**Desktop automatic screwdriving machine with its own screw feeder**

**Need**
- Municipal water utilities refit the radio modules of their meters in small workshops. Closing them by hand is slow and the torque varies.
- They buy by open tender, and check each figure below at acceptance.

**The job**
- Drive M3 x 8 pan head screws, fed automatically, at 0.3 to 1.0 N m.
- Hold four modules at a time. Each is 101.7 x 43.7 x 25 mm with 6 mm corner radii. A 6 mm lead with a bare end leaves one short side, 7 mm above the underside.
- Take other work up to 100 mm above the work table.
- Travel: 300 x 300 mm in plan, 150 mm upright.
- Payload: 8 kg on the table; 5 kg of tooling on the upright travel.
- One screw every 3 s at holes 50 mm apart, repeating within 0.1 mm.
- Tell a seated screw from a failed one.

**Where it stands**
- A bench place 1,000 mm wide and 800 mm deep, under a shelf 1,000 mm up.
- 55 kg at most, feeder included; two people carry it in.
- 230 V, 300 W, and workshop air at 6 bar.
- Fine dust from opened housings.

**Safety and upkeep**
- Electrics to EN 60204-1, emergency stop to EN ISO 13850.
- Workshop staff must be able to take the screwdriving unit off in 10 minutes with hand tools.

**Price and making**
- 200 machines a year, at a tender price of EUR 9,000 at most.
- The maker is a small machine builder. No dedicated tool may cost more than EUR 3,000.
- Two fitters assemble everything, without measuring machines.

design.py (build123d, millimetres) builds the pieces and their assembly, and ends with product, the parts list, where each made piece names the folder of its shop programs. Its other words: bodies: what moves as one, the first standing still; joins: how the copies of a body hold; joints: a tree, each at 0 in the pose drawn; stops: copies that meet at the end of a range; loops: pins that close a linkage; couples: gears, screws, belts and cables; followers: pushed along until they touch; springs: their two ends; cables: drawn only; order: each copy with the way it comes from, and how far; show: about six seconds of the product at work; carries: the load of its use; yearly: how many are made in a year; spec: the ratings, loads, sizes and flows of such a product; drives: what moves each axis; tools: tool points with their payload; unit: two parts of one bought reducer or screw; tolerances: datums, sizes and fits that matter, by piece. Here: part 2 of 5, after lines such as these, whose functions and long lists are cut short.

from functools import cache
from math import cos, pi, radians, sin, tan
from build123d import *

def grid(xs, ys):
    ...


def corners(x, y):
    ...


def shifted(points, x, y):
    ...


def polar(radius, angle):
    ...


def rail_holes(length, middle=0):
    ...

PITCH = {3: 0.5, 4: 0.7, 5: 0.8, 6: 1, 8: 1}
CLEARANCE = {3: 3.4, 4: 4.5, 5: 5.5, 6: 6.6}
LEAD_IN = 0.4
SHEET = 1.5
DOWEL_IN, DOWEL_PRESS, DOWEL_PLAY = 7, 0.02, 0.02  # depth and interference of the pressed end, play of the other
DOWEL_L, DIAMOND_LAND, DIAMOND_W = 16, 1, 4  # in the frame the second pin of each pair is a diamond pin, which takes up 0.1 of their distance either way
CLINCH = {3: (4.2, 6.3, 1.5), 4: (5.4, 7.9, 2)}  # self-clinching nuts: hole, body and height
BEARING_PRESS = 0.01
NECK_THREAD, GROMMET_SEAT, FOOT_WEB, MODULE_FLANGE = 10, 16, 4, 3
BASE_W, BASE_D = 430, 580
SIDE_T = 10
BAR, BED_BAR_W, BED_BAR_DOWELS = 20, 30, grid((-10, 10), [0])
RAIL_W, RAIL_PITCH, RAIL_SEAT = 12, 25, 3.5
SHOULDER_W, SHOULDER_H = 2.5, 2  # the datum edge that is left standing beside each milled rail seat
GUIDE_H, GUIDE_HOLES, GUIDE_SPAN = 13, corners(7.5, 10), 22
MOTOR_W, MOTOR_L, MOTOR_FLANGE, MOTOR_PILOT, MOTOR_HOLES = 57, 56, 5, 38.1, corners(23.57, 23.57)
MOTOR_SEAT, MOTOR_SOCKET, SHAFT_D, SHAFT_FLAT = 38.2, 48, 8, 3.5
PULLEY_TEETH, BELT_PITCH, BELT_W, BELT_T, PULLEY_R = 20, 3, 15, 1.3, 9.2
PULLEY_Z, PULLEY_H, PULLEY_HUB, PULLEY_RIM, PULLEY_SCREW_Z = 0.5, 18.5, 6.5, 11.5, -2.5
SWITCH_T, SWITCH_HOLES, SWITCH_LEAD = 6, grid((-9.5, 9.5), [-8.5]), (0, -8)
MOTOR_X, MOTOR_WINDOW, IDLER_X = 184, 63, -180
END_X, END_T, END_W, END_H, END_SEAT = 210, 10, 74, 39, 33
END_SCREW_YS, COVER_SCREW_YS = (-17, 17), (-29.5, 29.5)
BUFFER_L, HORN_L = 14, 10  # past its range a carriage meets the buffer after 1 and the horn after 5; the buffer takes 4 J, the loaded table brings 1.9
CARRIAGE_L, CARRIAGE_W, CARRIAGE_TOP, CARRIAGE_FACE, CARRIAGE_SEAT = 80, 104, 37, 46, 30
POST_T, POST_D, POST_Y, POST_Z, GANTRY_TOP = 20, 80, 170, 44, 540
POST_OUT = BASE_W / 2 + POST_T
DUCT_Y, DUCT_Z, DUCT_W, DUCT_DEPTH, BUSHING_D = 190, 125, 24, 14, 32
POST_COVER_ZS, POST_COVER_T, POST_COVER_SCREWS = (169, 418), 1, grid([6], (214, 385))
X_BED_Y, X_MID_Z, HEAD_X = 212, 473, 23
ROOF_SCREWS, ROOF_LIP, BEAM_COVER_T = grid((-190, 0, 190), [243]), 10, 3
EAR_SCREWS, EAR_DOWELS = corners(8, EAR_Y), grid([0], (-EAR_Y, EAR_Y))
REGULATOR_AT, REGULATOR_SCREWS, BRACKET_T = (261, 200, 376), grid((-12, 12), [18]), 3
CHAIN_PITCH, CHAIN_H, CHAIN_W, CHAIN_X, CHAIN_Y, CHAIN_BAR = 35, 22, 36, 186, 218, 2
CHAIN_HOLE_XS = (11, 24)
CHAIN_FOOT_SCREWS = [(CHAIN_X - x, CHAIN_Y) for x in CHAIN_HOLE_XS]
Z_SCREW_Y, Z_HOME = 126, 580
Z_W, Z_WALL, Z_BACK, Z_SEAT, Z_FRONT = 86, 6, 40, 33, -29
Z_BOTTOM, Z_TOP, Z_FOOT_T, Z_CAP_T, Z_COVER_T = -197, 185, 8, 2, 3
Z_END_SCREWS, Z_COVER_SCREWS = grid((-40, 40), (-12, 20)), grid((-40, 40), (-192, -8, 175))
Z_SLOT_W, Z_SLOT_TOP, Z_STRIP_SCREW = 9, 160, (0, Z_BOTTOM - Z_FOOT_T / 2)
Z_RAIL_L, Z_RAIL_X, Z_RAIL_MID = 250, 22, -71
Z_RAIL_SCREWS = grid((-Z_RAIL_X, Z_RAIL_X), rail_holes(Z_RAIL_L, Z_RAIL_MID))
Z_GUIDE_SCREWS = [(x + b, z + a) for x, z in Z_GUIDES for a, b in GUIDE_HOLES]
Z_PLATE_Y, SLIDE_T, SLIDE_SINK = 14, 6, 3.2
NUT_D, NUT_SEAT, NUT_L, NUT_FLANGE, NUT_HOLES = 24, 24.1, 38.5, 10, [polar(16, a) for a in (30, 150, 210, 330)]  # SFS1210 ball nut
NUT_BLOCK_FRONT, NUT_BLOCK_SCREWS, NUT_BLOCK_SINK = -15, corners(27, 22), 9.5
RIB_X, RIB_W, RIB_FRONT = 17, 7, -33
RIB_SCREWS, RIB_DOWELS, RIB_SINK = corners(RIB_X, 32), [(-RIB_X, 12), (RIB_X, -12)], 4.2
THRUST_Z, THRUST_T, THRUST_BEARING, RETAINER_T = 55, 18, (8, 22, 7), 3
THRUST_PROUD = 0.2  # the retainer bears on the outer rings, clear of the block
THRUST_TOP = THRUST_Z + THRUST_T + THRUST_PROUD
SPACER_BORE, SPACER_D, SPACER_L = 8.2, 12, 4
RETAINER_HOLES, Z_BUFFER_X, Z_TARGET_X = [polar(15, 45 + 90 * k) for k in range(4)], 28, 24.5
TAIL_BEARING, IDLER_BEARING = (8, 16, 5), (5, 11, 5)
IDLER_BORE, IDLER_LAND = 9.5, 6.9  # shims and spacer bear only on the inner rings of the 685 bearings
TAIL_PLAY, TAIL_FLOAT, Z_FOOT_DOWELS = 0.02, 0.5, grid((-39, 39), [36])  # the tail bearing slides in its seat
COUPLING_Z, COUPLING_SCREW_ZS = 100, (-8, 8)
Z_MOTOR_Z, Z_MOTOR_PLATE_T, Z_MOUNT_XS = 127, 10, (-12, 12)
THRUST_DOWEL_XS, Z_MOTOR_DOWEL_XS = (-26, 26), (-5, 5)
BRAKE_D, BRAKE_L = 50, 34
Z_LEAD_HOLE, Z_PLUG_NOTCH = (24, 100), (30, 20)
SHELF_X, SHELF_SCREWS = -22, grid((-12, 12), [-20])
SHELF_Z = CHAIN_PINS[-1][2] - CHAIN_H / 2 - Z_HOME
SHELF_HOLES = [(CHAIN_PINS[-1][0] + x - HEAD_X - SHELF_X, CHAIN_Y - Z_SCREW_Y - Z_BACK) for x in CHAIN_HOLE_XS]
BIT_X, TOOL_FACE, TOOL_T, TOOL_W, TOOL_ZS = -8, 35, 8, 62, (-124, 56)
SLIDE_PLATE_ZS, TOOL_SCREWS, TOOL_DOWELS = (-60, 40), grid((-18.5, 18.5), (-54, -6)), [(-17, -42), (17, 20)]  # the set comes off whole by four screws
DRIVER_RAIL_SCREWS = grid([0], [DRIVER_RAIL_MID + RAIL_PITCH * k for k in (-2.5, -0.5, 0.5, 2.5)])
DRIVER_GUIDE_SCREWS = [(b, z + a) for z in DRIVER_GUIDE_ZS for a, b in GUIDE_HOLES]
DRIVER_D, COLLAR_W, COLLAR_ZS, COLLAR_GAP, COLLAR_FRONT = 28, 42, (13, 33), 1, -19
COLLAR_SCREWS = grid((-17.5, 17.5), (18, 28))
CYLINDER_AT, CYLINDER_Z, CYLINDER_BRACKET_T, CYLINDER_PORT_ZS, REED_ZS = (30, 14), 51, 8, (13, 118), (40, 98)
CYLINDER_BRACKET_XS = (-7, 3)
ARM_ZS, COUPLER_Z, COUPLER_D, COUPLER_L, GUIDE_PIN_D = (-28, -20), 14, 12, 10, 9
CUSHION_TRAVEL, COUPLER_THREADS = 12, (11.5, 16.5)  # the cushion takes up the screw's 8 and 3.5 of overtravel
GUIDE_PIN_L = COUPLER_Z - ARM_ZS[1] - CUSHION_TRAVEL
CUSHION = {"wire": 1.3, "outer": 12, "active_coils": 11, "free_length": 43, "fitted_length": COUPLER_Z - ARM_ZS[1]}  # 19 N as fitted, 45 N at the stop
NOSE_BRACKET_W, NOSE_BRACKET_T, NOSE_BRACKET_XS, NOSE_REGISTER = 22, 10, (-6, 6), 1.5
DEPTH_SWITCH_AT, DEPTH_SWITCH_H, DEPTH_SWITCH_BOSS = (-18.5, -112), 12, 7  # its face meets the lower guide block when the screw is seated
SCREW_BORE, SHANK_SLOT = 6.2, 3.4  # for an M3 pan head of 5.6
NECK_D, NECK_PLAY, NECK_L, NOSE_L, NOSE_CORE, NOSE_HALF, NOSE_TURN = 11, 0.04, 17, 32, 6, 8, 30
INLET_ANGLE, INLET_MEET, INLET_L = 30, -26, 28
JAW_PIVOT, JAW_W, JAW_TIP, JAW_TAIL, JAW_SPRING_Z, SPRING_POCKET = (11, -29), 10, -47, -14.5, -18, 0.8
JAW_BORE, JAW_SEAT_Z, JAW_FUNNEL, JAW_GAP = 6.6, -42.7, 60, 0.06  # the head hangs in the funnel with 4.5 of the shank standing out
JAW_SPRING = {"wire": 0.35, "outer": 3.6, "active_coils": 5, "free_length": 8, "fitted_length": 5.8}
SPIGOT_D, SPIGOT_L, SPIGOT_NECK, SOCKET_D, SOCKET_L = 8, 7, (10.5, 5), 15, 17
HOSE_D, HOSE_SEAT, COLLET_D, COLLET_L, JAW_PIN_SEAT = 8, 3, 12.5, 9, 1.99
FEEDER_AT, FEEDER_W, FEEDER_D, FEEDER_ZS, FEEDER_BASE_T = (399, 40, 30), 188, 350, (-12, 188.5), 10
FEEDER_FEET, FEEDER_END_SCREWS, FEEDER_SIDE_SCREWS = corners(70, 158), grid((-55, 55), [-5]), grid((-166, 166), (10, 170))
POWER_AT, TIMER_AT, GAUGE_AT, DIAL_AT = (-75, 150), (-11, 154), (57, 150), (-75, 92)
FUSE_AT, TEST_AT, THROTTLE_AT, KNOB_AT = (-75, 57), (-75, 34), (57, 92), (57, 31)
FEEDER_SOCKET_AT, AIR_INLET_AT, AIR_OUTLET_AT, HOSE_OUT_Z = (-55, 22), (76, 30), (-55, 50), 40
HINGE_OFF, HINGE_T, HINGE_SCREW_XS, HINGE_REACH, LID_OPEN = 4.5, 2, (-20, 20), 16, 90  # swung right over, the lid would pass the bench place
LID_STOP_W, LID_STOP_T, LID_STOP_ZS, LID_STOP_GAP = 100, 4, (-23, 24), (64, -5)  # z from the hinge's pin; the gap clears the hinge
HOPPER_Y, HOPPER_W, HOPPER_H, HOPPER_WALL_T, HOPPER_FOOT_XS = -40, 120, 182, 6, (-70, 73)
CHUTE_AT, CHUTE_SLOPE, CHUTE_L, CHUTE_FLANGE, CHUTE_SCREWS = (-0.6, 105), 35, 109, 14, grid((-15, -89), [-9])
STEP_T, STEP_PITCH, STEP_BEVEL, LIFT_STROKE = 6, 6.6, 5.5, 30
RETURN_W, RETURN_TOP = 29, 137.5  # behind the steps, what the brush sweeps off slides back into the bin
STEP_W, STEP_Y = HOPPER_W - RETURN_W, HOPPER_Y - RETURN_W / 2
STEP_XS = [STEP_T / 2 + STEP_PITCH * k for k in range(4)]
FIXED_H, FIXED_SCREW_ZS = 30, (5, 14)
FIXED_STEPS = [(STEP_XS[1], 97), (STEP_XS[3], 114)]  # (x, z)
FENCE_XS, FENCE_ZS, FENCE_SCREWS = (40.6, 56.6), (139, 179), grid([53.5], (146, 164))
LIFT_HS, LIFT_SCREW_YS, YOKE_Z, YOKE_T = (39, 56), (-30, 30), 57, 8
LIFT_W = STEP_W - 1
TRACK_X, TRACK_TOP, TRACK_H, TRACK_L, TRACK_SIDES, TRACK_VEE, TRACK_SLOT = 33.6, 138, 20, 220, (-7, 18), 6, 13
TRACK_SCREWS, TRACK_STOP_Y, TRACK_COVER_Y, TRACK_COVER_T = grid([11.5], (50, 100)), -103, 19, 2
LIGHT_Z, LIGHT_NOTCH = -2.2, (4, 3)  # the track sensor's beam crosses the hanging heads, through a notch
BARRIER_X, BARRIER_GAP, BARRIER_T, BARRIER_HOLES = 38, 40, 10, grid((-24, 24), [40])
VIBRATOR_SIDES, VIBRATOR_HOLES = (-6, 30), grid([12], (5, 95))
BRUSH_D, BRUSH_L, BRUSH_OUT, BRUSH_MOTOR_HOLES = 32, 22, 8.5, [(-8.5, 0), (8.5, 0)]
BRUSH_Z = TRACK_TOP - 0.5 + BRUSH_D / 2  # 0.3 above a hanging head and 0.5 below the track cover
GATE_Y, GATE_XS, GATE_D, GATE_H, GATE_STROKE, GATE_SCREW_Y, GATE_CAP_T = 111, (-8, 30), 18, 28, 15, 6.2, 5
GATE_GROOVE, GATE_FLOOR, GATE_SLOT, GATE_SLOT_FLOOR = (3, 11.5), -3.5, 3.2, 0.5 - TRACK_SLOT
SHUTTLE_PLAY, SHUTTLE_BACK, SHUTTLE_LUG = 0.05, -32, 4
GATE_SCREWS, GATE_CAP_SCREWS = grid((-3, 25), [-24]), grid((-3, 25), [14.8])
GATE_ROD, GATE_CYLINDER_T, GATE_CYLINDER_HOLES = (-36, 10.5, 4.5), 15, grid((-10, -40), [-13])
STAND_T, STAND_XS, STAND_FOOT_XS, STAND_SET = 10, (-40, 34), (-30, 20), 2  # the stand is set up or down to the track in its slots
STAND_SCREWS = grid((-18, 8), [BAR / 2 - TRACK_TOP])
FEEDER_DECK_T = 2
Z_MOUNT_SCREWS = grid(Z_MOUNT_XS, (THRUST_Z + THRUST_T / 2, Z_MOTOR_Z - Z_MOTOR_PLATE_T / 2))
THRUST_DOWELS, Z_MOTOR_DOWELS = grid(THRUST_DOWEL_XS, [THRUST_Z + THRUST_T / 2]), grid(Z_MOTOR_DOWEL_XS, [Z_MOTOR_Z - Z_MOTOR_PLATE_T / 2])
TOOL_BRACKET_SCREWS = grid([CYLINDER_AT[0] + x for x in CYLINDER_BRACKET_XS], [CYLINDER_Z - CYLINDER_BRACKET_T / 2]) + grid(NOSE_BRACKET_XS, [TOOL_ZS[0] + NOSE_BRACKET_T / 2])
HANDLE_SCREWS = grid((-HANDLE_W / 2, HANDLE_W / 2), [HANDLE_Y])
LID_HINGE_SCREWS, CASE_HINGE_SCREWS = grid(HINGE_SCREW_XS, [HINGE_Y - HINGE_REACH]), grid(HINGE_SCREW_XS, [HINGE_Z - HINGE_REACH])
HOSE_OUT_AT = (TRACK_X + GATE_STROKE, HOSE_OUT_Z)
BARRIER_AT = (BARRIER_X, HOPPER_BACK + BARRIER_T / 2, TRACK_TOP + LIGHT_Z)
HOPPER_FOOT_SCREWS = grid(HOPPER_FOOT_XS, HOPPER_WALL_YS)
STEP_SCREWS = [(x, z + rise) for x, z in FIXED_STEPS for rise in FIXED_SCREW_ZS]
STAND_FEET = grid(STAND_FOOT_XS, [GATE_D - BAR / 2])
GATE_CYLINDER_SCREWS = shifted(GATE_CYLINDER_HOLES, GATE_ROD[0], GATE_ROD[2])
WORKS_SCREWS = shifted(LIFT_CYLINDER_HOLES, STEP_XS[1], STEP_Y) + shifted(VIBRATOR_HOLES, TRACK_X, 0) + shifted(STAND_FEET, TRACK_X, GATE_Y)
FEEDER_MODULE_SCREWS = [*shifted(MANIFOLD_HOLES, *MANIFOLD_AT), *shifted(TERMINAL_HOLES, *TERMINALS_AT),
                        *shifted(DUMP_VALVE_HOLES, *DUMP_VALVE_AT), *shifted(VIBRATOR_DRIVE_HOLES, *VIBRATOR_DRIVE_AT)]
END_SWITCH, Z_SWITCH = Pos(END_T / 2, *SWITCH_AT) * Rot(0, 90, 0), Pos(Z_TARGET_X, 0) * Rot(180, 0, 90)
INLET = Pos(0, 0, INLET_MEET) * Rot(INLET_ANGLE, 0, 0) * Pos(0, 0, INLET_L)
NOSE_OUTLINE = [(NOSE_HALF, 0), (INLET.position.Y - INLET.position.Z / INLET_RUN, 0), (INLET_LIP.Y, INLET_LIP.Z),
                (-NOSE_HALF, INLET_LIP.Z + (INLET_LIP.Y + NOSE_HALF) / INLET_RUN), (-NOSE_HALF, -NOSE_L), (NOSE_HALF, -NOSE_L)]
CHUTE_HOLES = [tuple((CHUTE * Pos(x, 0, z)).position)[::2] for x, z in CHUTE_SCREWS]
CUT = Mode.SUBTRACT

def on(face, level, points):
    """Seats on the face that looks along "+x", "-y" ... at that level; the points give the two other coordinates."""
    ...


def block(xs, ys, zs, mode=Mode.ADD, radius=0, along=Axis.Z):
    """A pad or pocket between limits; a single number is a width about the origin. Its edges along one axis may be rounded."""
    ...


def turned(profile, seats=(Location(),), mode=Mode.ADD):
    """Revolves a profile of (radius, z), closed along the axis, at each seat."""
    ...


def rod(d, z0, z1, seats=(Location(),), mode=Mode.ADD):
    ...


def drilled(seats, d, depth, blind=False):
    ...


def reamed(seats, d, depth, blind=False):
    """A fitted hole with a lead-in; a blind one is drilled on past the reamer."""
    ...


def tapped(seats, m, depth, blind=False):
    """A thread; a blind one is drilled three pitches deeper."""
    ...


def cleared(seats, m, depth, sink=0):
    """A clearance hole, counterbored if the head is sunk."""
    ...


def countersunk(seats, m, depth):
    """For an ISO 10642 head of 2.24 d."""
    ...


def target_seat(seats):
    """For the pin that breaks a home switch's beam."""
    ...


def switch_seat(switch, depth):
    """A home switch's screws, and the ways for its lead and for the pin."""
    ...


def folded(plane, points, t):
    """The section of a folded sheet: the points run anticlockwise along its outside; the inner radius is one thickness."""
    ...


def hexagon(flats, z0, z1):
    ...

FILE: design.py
def make_post_cover():
    t = POST_COVER_T
    front, back = POST_Y - t, POST_Y + POST_D + t
    with BuildPart() as cover:
        section = folded(Plane.XY.offset(POST_COVER_ZS[0]), [(12, back), (-2 * t, back), (-2 * t, front), (12, front)], t)
        extrude(section, POST_COVER_ZS[1] - POST_COVER_ZS[0], dir=(0, 0, 1))
        drilled(on("-y", front, POST_COVER_SCREWS) + on("+y", back, POST_COVER_SCREWS), 3.8, t)
    return cover.part


def make_beam_roof():
    with BuildPart() as roof:
        extrude(folded(Plane.YZ, [(POST_D, 0), (0, 0), (0, -ROOF_LIP)], SHEET), BASE_W / 2 - 0.3, both=True)
        cleared(on("+z", 0, shifted(ROOF_SCREWS + CHAIN_FOOT_SCREWS, 0, -POST_Y)), 3, SHEET)
    return roof.part


def make_beam_cover():
    with BuildPart() as cover:
        block(BASE_W - 0.6, END_W, (0, BEAM_COVER_T), radius=1)
        cleared(on("+z", BEAM_COVER_T, grid((-END_X, END_X), COVER_SCREW_YS)), 3, BEAM_COVER_T)
    return cover.part


def make_regulator_bracket():
    back = POST_OUT - REGULATOR_AT[0]
    with BuildPart() as bracket:
        extrude(folded(Plane.XZ, [(back, 26), (back, 0), (16, 0)], BRACKET_T), 19, both=True)
        drilled(on("-z", 0, [(0, 0)]), 22.3, BRACKET_T)
        cleared(on("-x", back, REGULATOR_SCREWS), 4, BRACKET_T)
    return bracket.part


def make_chain_shelf():
    with BuildPart() as shelf:
        extrude(folded(Plane.YZ, [(72, 0), (0, 0), (0, -28)], BRACKET_T), 20, both=True)
        cleared(on("-y", 0, SHELF_SCREWS), 4, BRACKET_T)
        tapped(on("+z", 0, SHELF_HOLES), 3, BRACKET_T)
    return shelf.part


# ======== Z unit

def make_z_body():
    back = Z_BACK - Z_SEAT
    with BuildPart() as body:
        with BuildSketch(Plane.XY.offset(Z_BOTTOM)) as channel:
            with Locations((0, Z_FRONT)):
                Rectangle(Z_W, Z_BACK - Z_FRONT, align=(Align.CENTER, Align.MIN))
                Rectangle(Z_W - 2 * Z_WALL, Z_SEAT - Z_FRONT, align=(Align.CENTER, Align.MIN), mode=CUT)
            fillet([corner for corner in channel.vertices() if abs(corner.Y - Z_SEAT) > 1], 0.5)
        extrude(amount=Z_TOP - Z_BOTTOM)
        with Locations(*[(way * (Z_RAIL_X - (RAIL_W + SHOULDER_W) / 2), Z_SEAT, Z_RAIL_MID) for way in (-1, 1)]):
            block(SHOULDER_W, (-SHOULDER_H, 0), Z_RAIL_L)
        with Locations((0, 0, Z_TOP)):  # way to the motor's plug
            block(Z_PLUG_NOTCH[0], (Z_SEAT, Z_BACK), 2 * Z_PLUG_NOTCH[1], CUT, radius=5.5, along=Axis.Y)
        reamed(on("+y", Z_BACK, THRUST_DOWELS + Z_MOTOR_DOWELS), 4 + DOWEL_PLAY, back)
        reamed(on("-z", Z_BOTTOM, Z_FOOT_DOWELS), 4 + DOWEL_PLAY, DOWEL_IN, blind=True)
        tapped(on("-y", Z_SEAT, Z_RAIL_SCREWS), 3, back)
        countersunk(on("-y", Z_SEAT, shifted(EAR_SCREWS, 0, X_MID_Z - Z_HOME)), 4, back)
        reamed(on("+y", Z_BACK, shifted(EAR_DOWELS, 0, X_MID_Z - Z_HOME)), 4 + DOWEL_PLAY, back)
        cleared(on("+y", Z_BACK, Z_MOUNT_SCREWS), 4, back)
        tapped(on("+y", Z_BACK, shifted(SHELF_SCREWS, SHELF_X, SHELF_Z)), 4, back)
        drilled(on("+y", Z_BACK, [Z_LEAD_HOLE]), GROMMET_SEAT, back)
        tapped(on("-y", Z_FRONT, Z_COVER_SCREWS), 3, 6, blind=True)
        tapped(on("+z", Z_TOP, Z_END_SCREWS) + on("-z", Z_BOTTOM, Z_END_SCREWS), 3, 9, blind=True)
    return body.part


def make_z_cover():
    with BuildPart() as cover:
        block(Z_W, (-Z_COVER_T, 0), (Z_BOTTOM - Z_FOOT_T, Z_TOP + Z_CAP_T), radius=1, along=Axis.Y)
        with Locations((-RIB_X, 0), (RIB_X, 0)):  # open below, so that it draws off upward behind the driver set
            block(Z_SLOT_W, (-Z_COVER_T, 0), (Z_BOTTOM - 2 * Z_FOOT_T, Z_SLOT_TOP), CUT, radius=2, along=Axis.Y)
        cleared(on("-y", -Z_COVER_T, Z_COVER_SCREWS), 3, Z_COVER_T)
        countersunk(on("-y", -Z_COVER_T, [Z_STRIP_SCREW]), 3, Z_COVER_T)
    return cover.part


def make_z_foot():
    with BuildPart() as foot:
        block(Z_W, (Z_FRONT, Z_BACK), (-Z_FOOT_T, 0))
        reamed([Location()], TAIL_BEARING[1] + TAIL_PLAY, TAIL_BEARING[2] + TAIL_FLOAT)
        reamed(on("+z", 0, Z_FOOT_DOWELS), 4 - DOWEL_PRESS, Z_FOOT_T)
        drilled([Location()], 13, Z_FOOT_T)
        cleared(on("+z", 0, Z_END_SCREWS), 3, Z_FOOT_T)
        tapped(on("-y", Z_FRONT, shifted([Z_STRIP_SCREW], 0, -Z_BOTTOM)), 3, 6, blind=True)
    return foot.part


def make_z_cap():
    with BuildPart() as cap:
        block(Z_W, (Z_FRONT, Z_BACK), (0, Z_CAP_T), radius=1)
        drilled(on("+z", Z_CAP_T, [(0, 0)]), BRAKE_D + 2, Z_CAP_T)
        cleared(on("+z", Z_CAP_T, Z_END_SCREWS), 3, Z_CAP_T)
    return cap.part


def make_thrust_block():
    with BuildPart() as housing:
        block(72, (-20, Z_SEAT), (0, THRUST_T))
        reamed(on("+z", THRUST_T, [(0, 0)]), THRUST_BEARING[1], 2 * THRUST_BEARING[2] - THRUST_PROUD)
        drilled(on("+z", THRUST_T, [(0, 0)]), 18, THRUST_T)
        tapped(on("+z", THRUST_T, RETAINER_HOLES), 3, 6, blind=True)
        switch_seat(Z_SWITCH, THRUST_T)
        tapped(on("-z", 0, [(-Z_BUFFER_X, 0)]), 4, 10, blind=True)
        tapped(on("+y", Z_SEAT, grid(Z_MOUNT_XS, [THRUST_T / 2])), 4, 10.5, blind=True)
        reamed(on("+y", Z_SEAT, grid(THRUST_DOWEL_XS, [THRUST_T / 2])), 4 - DOWEL_PRESS, DOWEL_IN, blind=True)
    return housing.part


def make_bearing_retainer():
    with BuildPart() as retainer:
        rod(39, 0, RETAINER_T)
        drilled(on("+z", RETAINER_T, [(0, 0)]), 18, RETAINER_T)
        cleared(on("+z", RETAINER_T, RETAINER_HOLES), 3, RETAINER_T)
    return retainer.part


def make_bearing_spacer():
    return make_ring(SPACER_BORE, SPACER_D, SPACER_L)


def make_z_motor_plate():
    t = Z_MOTOR_PLATE_T
    with BuildPart() as plate:
        block(MOTOR_W + 1, (-MOTOR_W / 2, Z_SEAT), (-t, 0))
        reamed([Location()], MOTOR_SEAT, t)  # NEMA 23 pilot
        tapped(on("+z", 0, MOTOR_HOLES), 4, t)
        tapped(on("+y", Z_SEAT, grid(Z_MOUNT_XS, [-t / 2])), 4, 10.5, blind=True)
        reamed(on("+y", Z_SEAT, grid(Z_MOTOR_DOWEL_XS, [-t / 2])), 4 - DOWEL_PRESS, DOWEL_IN, blind=True)
    return plate.part


def make_z_plate():
    with BuildPart() as plate:
        block(72, (0, SLIDE_T), CARRIAGE_L)
        cleared(on("-y", 0, Z_GUIDE_SCREWS), 3, SLIDE_T, sink=SLIDE_SINK)
        tapped(on("-y", 0, NUT_BLOCK_SCREWS), 4, SLIDE_T)
    return plate.part


def make_nut_block():
    top = CARRIAGE_L / 2
    with BuildPart() as housing:
        block(64, (NUT_BLOCK_FRONT, Z_PLATE_Y), CARRIAGE_L)
        with Locations((-RIB_X, 0), (RIB_X, 0)):
            block(RIB_W, (RIB_FRONT, NUT_BLOCK_FRONT), CARRIAGE_L)  # ribs that pass through the cover's slots
        reamed(on("+z", top, [(0, 0)]), NUT_SEAT, NUT_L + 1.5)
        drilled(on("+z", top, [(0, 0)]), 14, CARRIAGE_L)
        tapped(on("+z", top, NUT_HOLES), 4, 9.5, blind=True)
        target_seat(on("+z", top, [(Z_TARGET_X, 0)]))
        cleared(on("-y", NUT_BLOCK_FRONT, NUT_BLOCK_SCREWS), 4, Z_PLATE_Y - NUT_BLOCK_FRONT, sink=NUT_BLOCK_SINK)
        tapped(on("-y", RIB_FRONT, RIB_SCREWS), 4, 10, blind=True)
        reamed(on("-y", RIB_FRONT, RIB_DOWELS), 4 - DOWEL_PRESS, DOWEL_IN, blind=True)
    return housing.part


# ======== Driver set

def make_slide_plate():
    front = RIB_FRONT - TOOL_T
    with BuildPart() as plate:
        block(TOOL_W, (front, RIB_FRONT), SLIDE_PLATE_ZS)
        cleared(on("-y", front, RIB_SCREWS), 4, TOOL_T, sink=RIB_SINK)
        reamed(on("+y", RIB_FRONT, RIB_DOWELS), 4 + DOWEL_PLAY, TOOL_T)
        tapped(on("-y", front, shifted(TOOL_SCREWS, BIT_X, 0)), 4, TOOL_T)
        reamed(on("-y", front, shifted(TOOL_DOWELS, BIT_X, 0)), 4 - DOWEL_PRESS, TOOL_T)
    return plate.part


def make_tool_plate():
    with BuildPart() as plate:
        with Locations((-BIT_X, 0)):
            block(TOOL_W, (0, TOOL_T), TOOL_ZS)
        with Locations((0, 0, TOOL_ZS[0])):  # centres the nose bracket under the rail
            block(NOSE_BRACKET_W + 2 * DOWEL_PLAY, (0, NOSE_REGISTER), 2 * (NOSE_BRACKET_T + 3.5), CUT, radius=3.2, along=Axis.Y)
        cleared(on("-y", 0, TOOL_SCREWS), 4, TOOL_T)
        reamed(on("+y", TOOL_T, TOOL_DOWELS), 4 + DOWEL_PLAY, TOOL_T)
        tapped(on("-y", 0, DRIVER_RAIL_SCREWS + [DEPTH_SWITCH_AT]), 3, TOOL_T)
        drilled(on("-y", 0, shifted([DEPTH_SWITCH_AT], 0, DEPTH_SWITCH_BOSS)), CLEARANCE[4], TOOL_T)
        countersunk(on("+y", TOOL_T, TOOL_BRACKET_SCREWS), 3, TOOL_T)
    return plate.part


def make_driver_slide():
    back = TOOL_FACE - GUIDE_H
    with BuildPart() as slide:
        block(29, (back - SLIDE_T, back), (-50, COLLAR_ZS[1]))
        block(COLLAR_W, (COLLAR_GAP / 2, back), COLLAR_ZS)
        block((14.5, CYLINDER_AT[0] + 8), (CYLINDER_AT[1] - 8, back), ARM_ZS)  # the arm that the cylinder pushes
        rod(DRIVER_D, *COLLAR_ZS, mode=CUT)
        cleared(on("-y", back - SLIDE_T, DRIVER_GUIDE_SCREWS), 3, SLIDE_T, sink=SLIDE_SINK)
        tapped(on("-y", COLLAR_GAP / 2, COLLAR_SCREWS), 3, 7, blind=True)
        cleared(on("-z", ARM_ZS[0], [CYLINDER_AT]), 6, ARM_ZS[1] - ARM_ZS[0])
    return slide.part


def make_driver_clamp():
    with BuildPart() as cap:
        block(COLLAR_W, (COLLAR_FRONT, -COLLAR_GAP / 2), COLLAR_ZS)
        rod(DRIVER_D, *COLLAR_ZS, mode=CUT)
        cleared(on("-y", COLLAR_FRONT, COLLAR_SCREWS), 3, -COLLAR_FRONT)
    return cap.part


def make_cylinder_bracket():
    back, t = TOOL_FACE - CYLINDER_AT[1], CYLINDER_BRACKET_T
    with BuildPart() as bracket:
        block(24, (-12, back), (-t, 0))
        fillet(bracket.edges().filter_by(Axis.Z).group_by(Axis.Y)[0], 5)
        drilled([Location()], 16.25, t)  # ISO 6432 nose, M16 x 1.5
        tapped(on("+y", back, grid(CYLINDER_BRACKET_XS, [-t / 2])), 3, 9, blind=True)
    return bracket.part


def make_rod_coupler():
    with BuildPart() as coupler:
        rod(COUPLER_D, 0, COUPLER_L)
        rod(GUIDE_PIN_D, -GUIDE_PIN_L, 0)  # guides the cushion spring, and stops it short of solid
        rod(6 - PITCH[6], -GUIDE_PIN_L, COUPLER_L, mode=CUT)
        tapped(on("+z", COUPLER_L, [(0, 0)]), 6, COUPLER_THREADS[0])
        tapped(on("-z", -GUIDE_PIN_L, [(0, 0)]), 6, COUPLER_THREADS[1])
    return coupler.part


def make_nose_bracket():
    t, back = NOSE_BRACKET_T, TOOL_FACE + NOSE_REGISTER
    with BuildPart() as bracket:
        block(NOSE_BRACKET_W, (-8.5, back), (0, t))
        fillet(bracket.edges().filter_by(Axis.Z).group_by(Axis.Y)[0].sort_by(Axis.X)[-1], 10)  # clears the hose
        reamed(on("-z", 0, [(0, 0)]), NECK_D, t)
        tapped(on("-x", -NOSE_BRACKET_W / 2, [(0, t / 2)]), 4, NOSE_BRACKET_W / 2)
        tapped(on("+y", back, grid(NOSE_BRACKET_XS, [t / 2])), 3, 10.5, blind=True)
    return bracket.part


def make_nose():
    half, (pivot_x, pivot_z) = NOSE_HALF, JAW_PIVOT
    with BuildPart() as nose:
        with BuildSketch(Plane.YZ) as side:
            Polygon(*NOSE_OUTLINE, align=None)
            fillet(side.vertices().sort_by_distance(NOSE_OUTLINE[3])[0], 6)
        extrude(amount=NOSE_CORE, both=True)
        block(2 * pivot_x + 6, 2 * half, (-NOSE_L, pivot_z + 5))  # ears
        for way in (-1, 1):
            block((way * NOSE_CORE, way * 20), JAW_W + 0.3, (-NOSE_L, 0), CUT)
        rod(NECK_D - NECK_PLAY, 0, NECK_L)
        chamfer(nose.edges().sort_by(Axis.Z)[-1], 0.3)
        drilled(on("+z", NECK_L, [(0, 0)]), SCREW_BORE, NECK_L + NOSE_L)
        drilled([INLET], SCREW_BORE - 0.1, INLET_L - 1, blind=True)
        drilled([INLET], SPIGOT_D + 0.05, SPIGOT_L + 0.5, blind=True)
        drilled(on("+y", half, grid((-pivot_x, pivot_x), [pivot_z])), JAW_PIN_SEAT, 2 * half)
        drilled(on("+x", NOSE_CORE, [(0, JAW_SPRING_Z)]) + on("-x", -NOSE_CORE, [(0, JAW_SPRING_Z)]), 3.7, SPRING_POCKET, blind=True)
    return nose.part


def make_jaw():
    """Closed, its top rests on the nose's end, which centres it."""
    top, split_x, tail_in, tail_out = -NOSE_L, JAW_GAP / 2, JAW_PIVOT[0] - 2, JAW_PIVOT[0] + 2.5
    pocket = NOSE_CORE - SPRING_POCKET + JAW_SPRING["fitted_length"] - tail_in
    throat = JAW_SEAT_Z - (JAW_BORE - SHANK_SLOT) / 2 / tan(radians(JAW_FUNNEL / 2))
    with BuildPart() as jaw:
        with BuildSketch(Plane.XZ) as side:
            Polygon((split_x, JAW_TIP), (3, JAW_TIP), (tail_out, top), (tail_out, JAW_TAIL), (tail_in, JAW_TAIL), (tail_in, top), (split_x, top), align=None)
            fillet(side.vertices().sort_by_distance((tail_in, top))[0], 2.1)
        extrude(amount=JAW_W / 2, both=True)
        turned([(JAW_BORE / 2, top), (JAW_BORE / 2, JAW_SEAT_Z), (SHANK_SLOT / 2, throat), (SHANK_SLOT / 2, JAW_TIP)], mode=CUT)  # wider than the nose's bore, so no rim faces the screw
        drilled(on("+y", JAW_W / 2, [JAW_PIVOT]), 2.1, JAW_W)
        drilled(on("-x", tail_in, [(0, JAW_SPRING_Z)]), 3.7, pocket, blind=True)
    return jaw.part


def make_hose_spigot():
    neck_d, neck_l = SPIGOT_NECK
    with BuildPart() as spigot:
        turned([(SPIGOT_D / 2 - 0.3, -SPIGOT_L), (SPIGOT_D / 2, 0.3 - SPIGOT_L), (SPIGOT_D / 2, 0), (neck_d / 2, 0), (neck_d / 2, neck_l), (SOCKET_D / 2, neck_l), (SOCKET_D / 2, SOCKET_L)])
        mouth = on("+z", SOCKET_L, [(0, 0)])
        drilled(mouth, SCREW_BORE - 0.1, SOCKET_L + SPIGOT_L)
        drilled(mouth, HOSE_D + 0.1, SOCKET_L - HOSE_SEAT, blind=True)  # takes the 8 x 6 feed hose
        drilled(mouth, COLLET_D, COLLET_L, blind=True)  # seat of the push-in cartridge
    return spigot.part


# ======== Feeder

def make_feeder_base():
    t, half = FEEDER_BASE_T, FEEDER_D / 2 - SHEET
    with BuildPart() as base:
        block(FEEDER_W - 4 * SHEET - 1, 2 * half, (-t, 0), radius=3)
        tapped(on("-y", -half, FEEDER_END_SCREWS) + on("+y", half, FEEDER_END_SCREWS), 3, 6, blind=True)
        tapped(on("+z", 0, FEEDER_FEET + FEEDER_MODULE_SCREWS), 4, t)
        cleared(on("+z", 0, HOPPER_FOOT_SCREWS), 3, t)
        cleared(on("+z", 0, WORKS_SCREWS), 4, t)
    return base.part


def feeder_end(openings):
    """An end panel of the case, its outside on y = 0, with round openings of (place, size)."""
    half, (bottom, top) = FEEDER_W / 2 - SHEET, FEEDER_ZS
    with BuildPart() as panel:
        extrude(folded(Plane.XY.offset(bottom), [(-half, 16), (-half, 0), (half, 0), (half, 16)], SHEET), top - bottom, dir=(0, 0, 1))
        for at, d in openings:
            drilled(on("-y", 0, [at]), d, SHEET)
        cleared(on("-y", 0, FEEDER_END_SCREWS), 3, SHEET)
        flange = shifted(FEEDER_SIDE_SCREWS[:2], FEEDER_D / 2, 0)
        drilled(on("-x", -half, flange) + on("+x", half, flange), CLINCH[3][0], SHEET)
    return panel.part


def make_feeder_front():
    return feeder_end([(GAUGE_AT, 40.3), *((at, 22.3) for at in (POWER_AT, TIMER_AT, KNOB_AT)), *((at, 10.3) for at in (DIAL_AT, FUSE_AT, TEST_AT, THROTTLE_AT))])


def make_feeder_rear():
    hinge = [(at, CLINCH[3][0]) for at in CASE_HINGE_SCREWS]
    return feeder_end([((-x, z), d) for (x, z), d in [(FEEDER_SOCKET_AT, 16.3), (AIR_INLET_AT, 12.3), (AIR_OUTLET_AT, 12.3), (HOSE_OUT_AT, GROMMET_SEAT), *hinge]])


def make_feeder_side():
    with BuildPart() as side:
        block(SHEET, FEEDER_D - 1, FEEDER_ZS, radius=1, along=Axis.X)
        drilled(on("+x", SHEET / 2, FEEDER_SIDE_SCREWS), 3.8, SHEET)
    return side.part


def make_feeder_lid():
    with BuildPart() as lid:
        block(FEEDER_W, FEEDER_D, (-SHEET, 0), radius=2)
        cleared(on("+z", 0, HANDLE_SCREWS), 4, SHEET)
        drilled(on("+z", 0, LID_HINGE_SCREWS), CLINCH[3][0], SHEET)
    return lid.part


def make_lid_stop():
    """Screwed on over the hinge; the lid comes to rest upright against its two horns."""
    (gap, floor), top = LID_STOP_GAP, LID_STOP_ZS[1]
    with BuildPart() as stop:
        block(LID_STOP_W, (0, LID_STOP_T), LID_STOP_ZS)
        block(LID_STOP_W, (0, HINGE_OFF - 2 * HINGE_T), (floor, top), CUT)  # sets the horns back to the upright lid's face
        block(gap, (0, LID_STOP_T), (floor, 2 * top), CUT, radius=3, along=Axis.Y)
        cleared(on("+y", LID_STOP_T, grid(HINGE_SCREW_XS, [-HINGE_REACH])), 3, LID_STOP_T)
    return stop.part


def make_feeder_deck():  # keeps spilt screws and fingers out of the works
    with BuildPart() as deck:
        block(FEEDER_W - 4 * SHEET - 1, FEEDER_D - 2 * SHEET - 1, (0, FEEDER_DECK_T), radius=3)
        with Locations((0, HOPPER_Y)):
            block((-84, -10), HOPPER_W - 4, (0, FEEDER_DECK_T), CUT, radius=6)  # filling mouth
        cleared(on("+z", FEEDER_DECK_T, HOPPER_FOOT_SCREWS), 3, FEEDER_DECK_T)
    return deck.part


def make_hopper_wall():
    t = HOPPER_WALL_T
    with BuildPart() as wall:
        block((SHEET + 0.5 - FEEDER_W / 2, 80), t, (0, HOPPER_H), radius=2, along=Axis.Y)
        with Locations((TRACK_X, 0)):  # stands astride track and vibrator
            block((TRACK_SIDES[0] - 0.8, VIBRATOR_SIDES[1] + 2), t, 2 * (TRACK_TOP + TRACK_COVER_T + 0.8), CUT, radius=1, along=Axis.Y)
        block((-66, 6), t, (22, 74), CUT, radius=10, along=Axis.Y)  # way for tubes and leads
        cleared(on("+y", t / 2, STEP_SCREWS + FENCE_SCREWS + CHUTE_HOLES + shifted(BRUSH_MOTOR_HOLES, TRACK_X, BRUSH_Z)), 3, t)
        drilled(on("+y", t / 2, [(TRACK_X, BRUSH_Z)]), 7.2, t)
        tapped(on("+y", t / 2, shifted(BARRIER_HOLES, *BARRIER_AT[::2])), 3, t)
        tapped(on("-z", 0, grid(HOPPER_FOOT_XS, [0])) + on("+z", HOPPER_H, grid(HOPPER_FOOT_XS, [0])), 3, 7, blind=True)
    return wall.part


def make_hopper_chute():
    half = HOPPER_W / 2
    with BuildPart() as chute:
        extrude(folded(Plane.YZ, [(half, -CHUTE_FLANGE), (half, 0), (-half, 0), (-half, -CHUTE_FLANGE)], SHEET), CHUTE_L, dir=(-1, 0, 0))
        chamfer(chute.edges().filter_by(Axis.Y).group_by(Axis.Z)[0].group_by(Axis.X)[0], CHUTE_FLANGE - 2 * SHEET - 0.5)  # its top edge reaches the side panel
        cleared(on("+y", half, CHUTE_SCREWS) + on("-y", -half, CHUTE_SCREWS), 3, SHEET)
    return chute.part


def make_return_block():
    reach, bottom = STEP_XS[-1] + STEP_T / 2, FIXED_STEPS[0][1]
    with BuildPart() as ramp:
        with BuildSketch(Plane.XZ):
            Polygon((0, bottom), (reach, bottom), (reach, RETURN_TOP), (0, RETURN_TOP - reach), align=None)
        extrude(amount=RETURN_W)
        cleared(on("+y", 0, STEP_SCREWS), 3, RETURN_W)
    return ramp.part


def make_fence():  # behind the track
    back = HOPPER_W / 2
    with BuildPart() as fence:
        block(FENCE_XS, HOPPER_W, FENCE_ZS)
        block((0, TRACK_X + BRUSH_D / 2 + 1), (back - RETURN_W, HOPPER_W), FENCE_ZS, CUT)  # room for the brush
        tapped(on("-y", -back, FENCE_SCREWS) + on("+y", back, FENCE_SCREWS), 3, 9, blind=True)
    return fence.part


def step_plate(width, height, seats):
    """A plate whose bevelled top tips screws toward the next one."""
    with BuildPart() as plate:
        block(STEP_T, width, (0, height))
        chamfer(plate.edges().filter_by(Axis.Y).group_by(Axis.Z)[-1].sort_by(Axis.X)[-1], STEP_BEVEL)
        tapped(seats, 3, 9, blind=True)
    return plate.part


def make_fixed_step():
    ends = grid([0], FIXED_SCREW_ZS)
    return step_plate(STEP_W, FIXED_H, on("+y", STEP_W / 2, ends) + on("-y", -STEP_W / 2, ends))


def make_lower_lifter():
    return step_plate(LIFT_W, LIFT_HS[0], on("-z", 0, grid([0], LIFT_SCREW_YS)))


def make_upper_lifter():
    return step_plate(LIFT_W, LIFT_HS[1], on("-z", 0, grid([0], LIFT_SCREW_YS)))


def make_lift_yoke():
    with BuildPart() as yoke:
        block(20, 70, (0, YOKE_T))
        cleared(on("+z", YOKE_T, grid((-STEP_PITCH, STEP_PITCH), LIFT_SCREW_YS)), 3, YOKE_T)
        countersunk(on("+z", YOKE_T, [(0, 0)]), 4, YOKE_T)
    return yoke.part

def make_track():
    with BuildPart() as track:
        block(TRACK_SIDES, TRACK_L, (-TRACK_H, 0))
        with BuildSketch(Plane.XZ):
            Polygon((-TRACK_VEE, 0), (0, -TRACK_VEE), (TRACK_VEE, 0), align=None)
            Rectangle(SHANK_SLOT, TRACK_SLOT, align=(Align.CENTER, Align.MAX))
        extrude(amount=TRACK_L / 2, both=True, mode=CUT)
        with Locations((0, BARRIER_AT[1])):
            block(TRACK_SIDES, LIGHT_NOTCH[0], (-LIGHT_NOTCH[1], 0), CUT)
        cleared(on("+z", 0, TRACK_SCREWS), 3, TRACK_H)
        tapped(on("-z", -TRACK_H, [(0, TRACK_STOP_Y)]), 3, TRACK_H - TRACK_SLOT)
    return track.part


def make_track_cover():
    with BuildPart() as cover:
        block((TRACK_SIDES[0], TRACK_SIDES[1] - 2), (TRACK_COVER_Y, TRACK_L / 2), (0, TRACK_COVER_T), radius=1)
        cleared(on("+z", TRACK_COVER_T, TRACK_SCREWS), 3, TRACK_COVER_T)
    return cover.part


def make_escapement_block():
    drop, shank, head, wall = [(GATE_STROKE, GATE_SCREW_Y)], GATE_SLOT / 2, SCREW_BORE / 2 + 0.1, GATE_GROOVE[0]
    near = GATE_SCREW_Y - shank
    with BuildPart() as gate:
        block(GATE_XS, (0, GATE_D), (-GATE_H, 0))
        block(GATE_XS, GATE_GROOVE, (GATE_FLOOR, 0), CUT)
        with BuildSketch():  # the head's way in; the slanted corners draw in a screw that stands short
            Polygon((-head, 0), (head, 0), (head, wall - 2.2), (head + 2.8, wall), (-head, wall), align=None)
        extrude(amount=GATE_FLOOR, mode=CUT)
        with BuildSketch():  # the shank's way: in by a flared mouth, then across to the drop hole
            Polygon((-shank - 0.5, 0), (shank + 0.5, 0), (shank, 1.5), (shank, near - 2), (shank + 2.5, near), (-shank, near), (-shank, 1.5), align=None)
            with Locations((GATE_XS[0], GATE_SCREW_Y)):
                Rectangle(GATE_STROKE - GATE_XS[0], GATE_SLOT, align=(Align.MIN, Align.CENTER))
        extrude(amount=GATE_SLOT_FLOOR, mode=CUT)
        drilled(on("-z", -GATE_H, drop), SCREW_BORE, GATE_H)
        drilled(on("-z", -GATE_H, drop), SPIGOT_D + 0.05, SPIGOT_L + 0.2)
        cleared(on("-y", 0, GATE_SCREWS), 3, GATE_D)
        tapped(on("+z", 0, GATE_CAP_SCREWS), 3, 8, blind=True)
    return gate.part


def make_shuttle():
    sides, bottom = (GATE_GROOVE[0] + SHUTTLE_PLAY, GATE_GROOVE[1] - SHUTTLE_PLAY), GATE_FLOOR + SHUTTLE_PLAY
    with BuildPart() as shuttle:
        block((SHUTTLE_BACK, 9), sides, (bottom, -SHUTTLE_PLAY))
        block((SHUTTLE_BACK, SHUTTLE_BACK + SHUTTLE_LUG), (sides[0], GATE_ROD[1] + 4.5), (bottom, 8))
        fillet(shuttle.edges().filter_by(Axis.Z).sort_by_distance((SHUTTLE_BACK + SHUTTLE_LUG, sides[1], bottom))[0], 3.2)
        with Locations((0, GATE_SCREW_Y)):  # the keel shuts the shank's way behind the screw, so that the blast goes down the hose
            block((SHUTTLE_BACK, -SCREW_BORE / 2 - 0.2), GATE_SLOT - 2 * SHUTTLE_PLAY, (GATE_SLOT_FLOOR + SHUTTLE_PLAY, bottom))
        with BuildSketch():
            SlotCenterPoint((0, 0), (0, GATE_SCREW_Y), SCREW_BORE)  # takes one head
            Polygon((-SCREW_BORE, sides[0]), (0, sides[0]), (0, sides[0] + 1.6), align=None)  # wedges the next one back
        extrude(amount=GATE_FLOOR, mode=CUT)
        cleared(on("-x", SHUTTLE_BACK, [GATE_ROD[1:]]), 4, SHUTTLE_LUG)
    return shuttle.part


def make_escapement_cap():
    with BuildPart() as cap:
        block(GATE_XS, (0, GATE_D), (0, GATE_CAP_T), radius=1)
        tapped(on("+z", GATE_CAP_T, [(GATE_STROKE, GATE_SCREW_Y)]), 5, GATE_CAP_T)
        cleared(on("+z", GATE_CAP_T, GATE_CAP_SCREWS), 3, GATE_CAP_T)
    return cap.part


def make_escapement_stand():
    (left, right), bottom = STAND_XS, STAND_SET - TRACK_TOP
    with BuildPart() as stand:
        with BuildSketch(Plane.XZ.offset(-GATE_D)) as outline:
            Polygon((left, bottom), (right, bottom), (right, 0), (-88, 0), (-88, -24), (left, -60), align=None)
            fillet(outline.vertices(), 3)
            with Locations((GATE_STROKE, -82)):
                SlotOverall(64, 16, rotation=90, mode=CUT)  # the hose bends through here
            with Locations(*STAND_SCREWS):
                SlotCenterToCenter(2 * STAND_SET, CLEARANCE[5], rotation=90, mode=CUT)
        extrude(amount=-STAND_T)
        tapped(on("-y", GATE_D, GATE_SCREWS + GATE_CYLINDER_SCREWS), 3, STAND_T)
    return stand.part


def make_stand_foot():
    with BuildPart() as foot:
        block(STAND_XS, (GATE_D - BAR, GATE_D), (-TRACK_TOP, BAR - TRACK_TOP))
        tapped(on("-z", -TRACK_TOP, STAND_FEET), 4, 8, blind=True)
        tapped(on("+y", GATE_D, STAND_SCREWS), 5, 12, blind=True)
    return foot.part


# ======== Standard parts

@cache
def make_screw(name):
    """A socket screw by its name, such as "ISO4762 M4x12"."""
    standard, size = name.split()
    d, length = map(int, size[1:].split("x"))
    r = d / 2
    cap = {3: 2.75, 4: 3.5, 5: 4.25, 6: 5}[d]
    head, key = {
        "ISO4762": ([(r, 0), (cap, 0), (cap, 0.9 * d), (0.9 * cap, d)], {3: 2.5, 4: 3, 5: 4, 6: 5}),
        "ISO7380": ([(r, 0), (0.95 * d, 0), (0.95 * d, 0.08 * d), (0.8 * d, 0.3 * d), (0.45 * d, 0.55 * d)], {3: 2, 4: 2.5, 5: 3, 6: 4}),
        "ISO10642": ([(r, -0.62 * d), (1.12 * d, 0)], {3: 2, 4: 2.5}),
        "ISO4026": ([(r, 0)], {3: 1.5, 4: 2}),
    }[standard]
    top = head[-1][1]
    with BuildPart() as screw:
        turned([(0.76 * r, -length), (r, 0.12 * d - length), *head])
        with BuildSketch(Plane.XY.offset(top)):
            RegularPolygon(key[d] / 2, 6, major_radius=False)
        extrude(amount=-0.45 * d, mode=CUT)
    return screw.part


def make_nut(d, flats, height):
    with BuildPart() as nut:
        hexagon(flats, 0, height)
        rod(d, 0, height, mode=CUT)
    return nut.part


def make_lock_nut():
    with BuildPart() as nut:
        hexagon(5.5, 0, 2.4)
        turned([(2.6, 2.4), (2.2, 4)])
        rod(3, 0, 4, mode=CUT)
    return nut.part


def make_clinch_nut(m):
    shank, body, height = CLINCH[m]
    with BuildPart() as nut:
        turned([(shank / 2, -0.9), (shank / 2, 0), (body / 2, 0), (body / 2, height)])
        rod(m, -0.9, height, mode=CUT)
    return nut.part


def make_earth_stud():
    with BuildPart() as stud:
        turned([(2, 0), (2, 9.5), (1.5, 10)])
    return stud.part


def make_ring(bore, outside, height):
    with BuildPart() as ring:
        rod(outside, 0, height)
        rod(bore, 0, height, mode=CUT)
    return ring.part


def make_dowel(d, length):
    with BuildPart() as dowel:
        rod(d, 0, length)
        chamfer(dowel.edges().filter_by(GeomType.CIRCLE), d / 10)
    return dowel.part


def make_diamond_pin(d):
    head_r, head_l = (d - DOWEL_PLAY) / 2, DOWEL_L - DOWEL_IN
    with BuildPart() as pin:
        turned([(head_r - LEAD_IN, 0), (head_r, LEAD_IN), (head_r, head_l), (d / 2, head_l), (d / 2, DOWEL_L - LEAD_IN), (d / 2 - LEAD_IN, DOWEL_L)])
        with BuildSketch(), PolarLocations(0, 2):
            Polygon((-head_r, DIAMOND_LAND / 2), (0, DIAMOND_W / 2), (head_r, DIAMOND_LAND / 2), (head_r, d), (-head_r, d), align=None)
        extrude(amount=head_l, mode=CUT)
    return pin.part


def make_inner_ring(bore, outside, width):
    return make_ring(bore, bore + 0.32 * (outside - bore), width)


def make_outer_ring(bore, outside, width):
    return make_ring(bore + 0.32 * (outside - bore) + 0.1, outside, width)


def make_spring(spring):
    return make_ring(spring["outer"] - 2 * spring["wire"], spring["outer"], spring["fitted_length"])


def make_cushion_spring():
    return make_spring(CUSHION)


def make_jaw_spring():
    return make_spring(JAW_SPRING)


def make_foot(d, height):
    with BuildPart() as foot:
        turned([(d / 2, 0), (d / 2 - 1, 2 - height), (d / 2 - 3, -height)])
        turned([(2.25, 0), (2.25, -FOOT_WEB), (4.5, -FOOT_WEB), (4.5, -height)], mode=CUT)
    return foot.part


def make_buffer():
    with BuildPart() as buffer:
        turned([(2, -8), (2, 0), (7.5, 0), (7.5, BUFFER_L - 1), (6.5, BUFFER_L)])
    return buffer.part


def make_buffer_pad():
    with BuildPart() as pad:
        rod(10, -3, 0)
    return pad.part


def make_grommet(wall):
    r = GROMMET_SEAT / 2
    with BuildPart() as grommet:
        turned([(r + 1, 1.5), (r + 2, 0), (r, 0), (r, -wall), (r + 0.6, -wall), (r - 0.5, -wall - 2)])
        rod(GROMMET_SEAT - 4, -wall - 2, 1.5, mode=CUT)
    return grommet.part


def make_side_bushing():
    r = BUSHING_D / 2 + 0.25  # the rubber is squeezed in its hole
    with BuildPart() as bushing:
        turned([(r + 1, 2), (r + 2, 0), (r, 0), (r, 1 - SIDE_T), (r - 0.6, -SIDE_T)])
        rod(BUSHING_D - 4, -SIDE_T, 2, mode=CUT)
    return bushing.part


def make_gland():
    with BuildPart() as gland:
        turned([(6, -8), (6, 5.5), (8.4, 5.5), (8.4, 16), (6, 22)])
        hexagon(15, 0, 3.5)
        rod(6.5, -8, 22, mode=CUT)
    return gland.part


# ======== Guides and drives

def make_rail(length):
    with BuildPart() as rail:
        block(length, RAIL_W, (0, 8))
        with Locations((0, -RAIL_W / 2), (0, RAIL_W / 2)):
            block(length, 2, (4.5, 6.5), CUT)  # ball tracks
        holes = grid(rail_holes(length), [0])
        turned([(3, 8), (3, RAIL_SEAT), (1.75, RAIL_SEAT), (1.75, 0)], on("+z", 0, holes), CUT)
    return rail.part


def make_guide_block():
    with BuildPart() as guide:
        block(22, 27, (3, GUIDE_H))
        block(34.7, 26, (3, GUIDE_H - 0.5))  # end caps with wipers
        block(35, 12.06, (0, 8.03), CUT)
        for way in (-1, 1):
            block(34.7, (way * 5.03, way * 7), (4.53, 6.47))  # ball rows
        tapped(on("+z", GUIDE_H, GUIDE_HOLES), 3, 4)
    return guide.part


def make_stepper(brake=False):
    with BuildPart() as motor:
        block(MOTOR_W, MOTOR_W, (-MOTOR_L, 0), radius=4)
        with Locations(*corners(MOTOR_W / 2, MOTOR_W / 2)):
            block(20, 20, (-MOTOR_L, -MOTOR_FLANGE), CUT, radius=5)
        rod(MOTOR_PILOT, 0, 1.6)
        drilled(on("+z", 0, MOTOR_HOLES), 4.8, MOTOR_FLANGE)
        with Locations((MOTOR_W / 2, 0, -MOTOR_SOCKET)):  # keyed six-way JST XH socket
            block((0, 2), 18, 8)
            block((-4, 2), 16, 5.5, CUT)
            block((0, 2), 6, (0, 4), CUT)
        if brake:
            rod(BRAKE_D, -MOTOR_L - BRAKE_L, -MOTOR_L)
            fillet(motor.edges().sort_by(Axis.Z)[0], 5)
        turned([(4.03, 1.6), (4.03, -11.9), (17.7, -11.9), (17.7, -44.1), (4.03, -44.1), (4.03, -53)], mode=CUT)
    return motor.part


def make_stepper_rotor():
    with BuildPart() as rotor:
        rod(SHAFT_D, -52, 24)
        rod(35, -44, -12)
        block((SHAFT_FLAT, 5), SHAFT_D, (4, 24), CUT)
    return rotor.part


def toothed_wheel():
    turned([(PULLEY_RIM, 0), (PULLEY_RIM, 1), (PULLEY_R, 1), (PULLEY_R, PULLEY_H - 1), (PULLEY_RIM, PULLEY_H - 1), (PULLEY_RIM, PULLEY_H)])
    rod(1.8, 1, PULLEY_H - 1, [Pos(*polar(PULLEY_R - 0.3, 360 * k / PULLEY_TEETH)) for k in range(PULLEY_TEETH)], CUT)


def make_pulley():
    with BuildPart() as pulley:
        toothed_wheel()
        rod(18, -PULLEY_HUB, 0)
        rod(SHAFT_D, -PULLEY_HUB, PULLEY_H, mode=CUT)
        tapped(on("+x", 9, [(0, PULLEY_SCREW_Z)]) + on("+y", 9, [(0, PULLEY_SCREW_Z)]), 4, 9)
    return pulley.part


def make_idler():
    _, outside, width = IDLER_BEARING
    with BuildPart() as idler:
        toothed_wheel()
        rod(IDLER_BORE, 0, PULLEY_H, mode=CUT)
        drilled(on("-z", 0, [(0, 0)]) + on("+z", PULLEY_H, [(0, 0)]), outside - BEARING_PRESS, width)
    return idler.part


def make_belt():
    with BuildPart() as belt:
        with BuildSketch():
            SlotCenterToCenter(MOTOR_X - IDLER_X, 2 * (PULLEY_R + BELT_T))
            SlotCenterToCenter(MOTOR_X - IDLER_X, 2 * PULLEY_R, mode=CUT)
        extrude(amount=BELT_W / 2, both=True)
    return belt.part


def make_ball_screw():
    shoulder, top = THRUST_TOP - 2 * THRUST_BEARING[2], COUPLING_Z - 1
    with BuildPart() as screw:
        rod(SHAFT_D + 0.005, Z_BOTTOM - 6, Z_BOTTOM)  # k5
        rod(10, Z_BOTTOM, Z_BOTTOM + 1)
        rod(12, Z_BOTTOM + 1, shoulder)
        rod(SHAFT_D, shoulder, top)
        chamfer([screw.edges().sort_by(Axis.Z)[end] for end in (0, -1)], LEAD_IN)
        block(SHAFT_D, (-5, -SHAFT_FLAT), (top - 12, top), CUT)
    return screw.part


def make_ball_nut():
    with BuildPart() as nut:
        rod(40, 0, NUT_FLANGE)
        block(40, 30, (0, NUT_FLANGE), Mode.INTERSECT)
        rod(NUT_D, -NUT_L, 0)
        rod(12.06, -NUT_L, NUT_FLANGE, mode=CUT)
        cleared(on("+z", NUT_FLANGE, NUT_HOLES), 4, NUT_FLANGE)
    return nut.part


def make_coupling():
    with BuildPart() as coupling:
        turned([(12.5, -15), (12.5, -3), (10, -3), (10, 3), (12.5, 3), (12.5, 15)])
        rod(SHAFT_D, -15, 15, mode=CUT)
        tapped(on("-y", -12.5, grid([0], COUPLING_SCREW_ZS)), 4, 12.5)
    return coupling.part


def make_home_switch():
    with BuildPart() as switch:
        block(25, (-11.5, -5.5), (0, SWITCH_T), radius=2)
        block(13.4, (-5.5, 2.5), (0, SWITCH_T))
        block(5, (-5.5, 2.5), (0, SWITCH_T), CUT)
        drilled(on("+z", SWITCH_T, SWITCH_HOLES), 3.2, SWITCH_T)
    return switch.part


def make_depth_switch():
    with BuildPart() as switch:
        block(8, (-DEPTH_SWITCH_H, 0), (-3.5, 12.5), radius=1, along=Axis.Y)
        rod(CLEARANCE[4] - 0.1, 0, 3, on("+y", 0, [(0, DEPTH_SWITCH_BOSS)]))  # the lead's boss keeps it from turning
        drilled(on("+y", 0, [(0, 0)]), 3.2, DEPTH_SWITCH_H)
    return switch.part


def make_chain_link(end=False):
    r, half, p = CHAIN_H / 2, CHAIN_W / 2, CHAIN_PITCH
    middle = (r + 0.5, p - r - 0.5)
    with BuildPart() as link:
        eye, pin = on("+y", 0, [(0, 0)]), on("+y", 0, [(p, 0)])
        block(middle, (half - 5.2, half), CHAIN_H)
        block((0, middle[0]), (half - 2.5, half), CHAIN_H)
        rod(CHAIN_H, half - 2.5, half, eye)
        rod(7.2, 0, half, eye, CUT)
        block((middle[1], p), (half - 5.2, half - 2.7), CHAIN_H)
        rod(CHAIN_H, half - 5.2, half - 2.7, pin)
        rod(7, half - 2.7, half, pin)
        mirror(about=Plane.XZ)
        block(middle, CHAIN_W, (-r, CHAIN_BAR - r))
        if end:
            block((6, p - 6), CHAIN_W - 12, (-r, CHAIN_BAR - r))
            cleared(on("-z", -r, grid(CHAIN_HOLE_XS, [0])), 3, CHAIN_BAR)
        else:
            block(middle, CHAIN_W, (r - CHAIN_BAR, r))
    return link.part
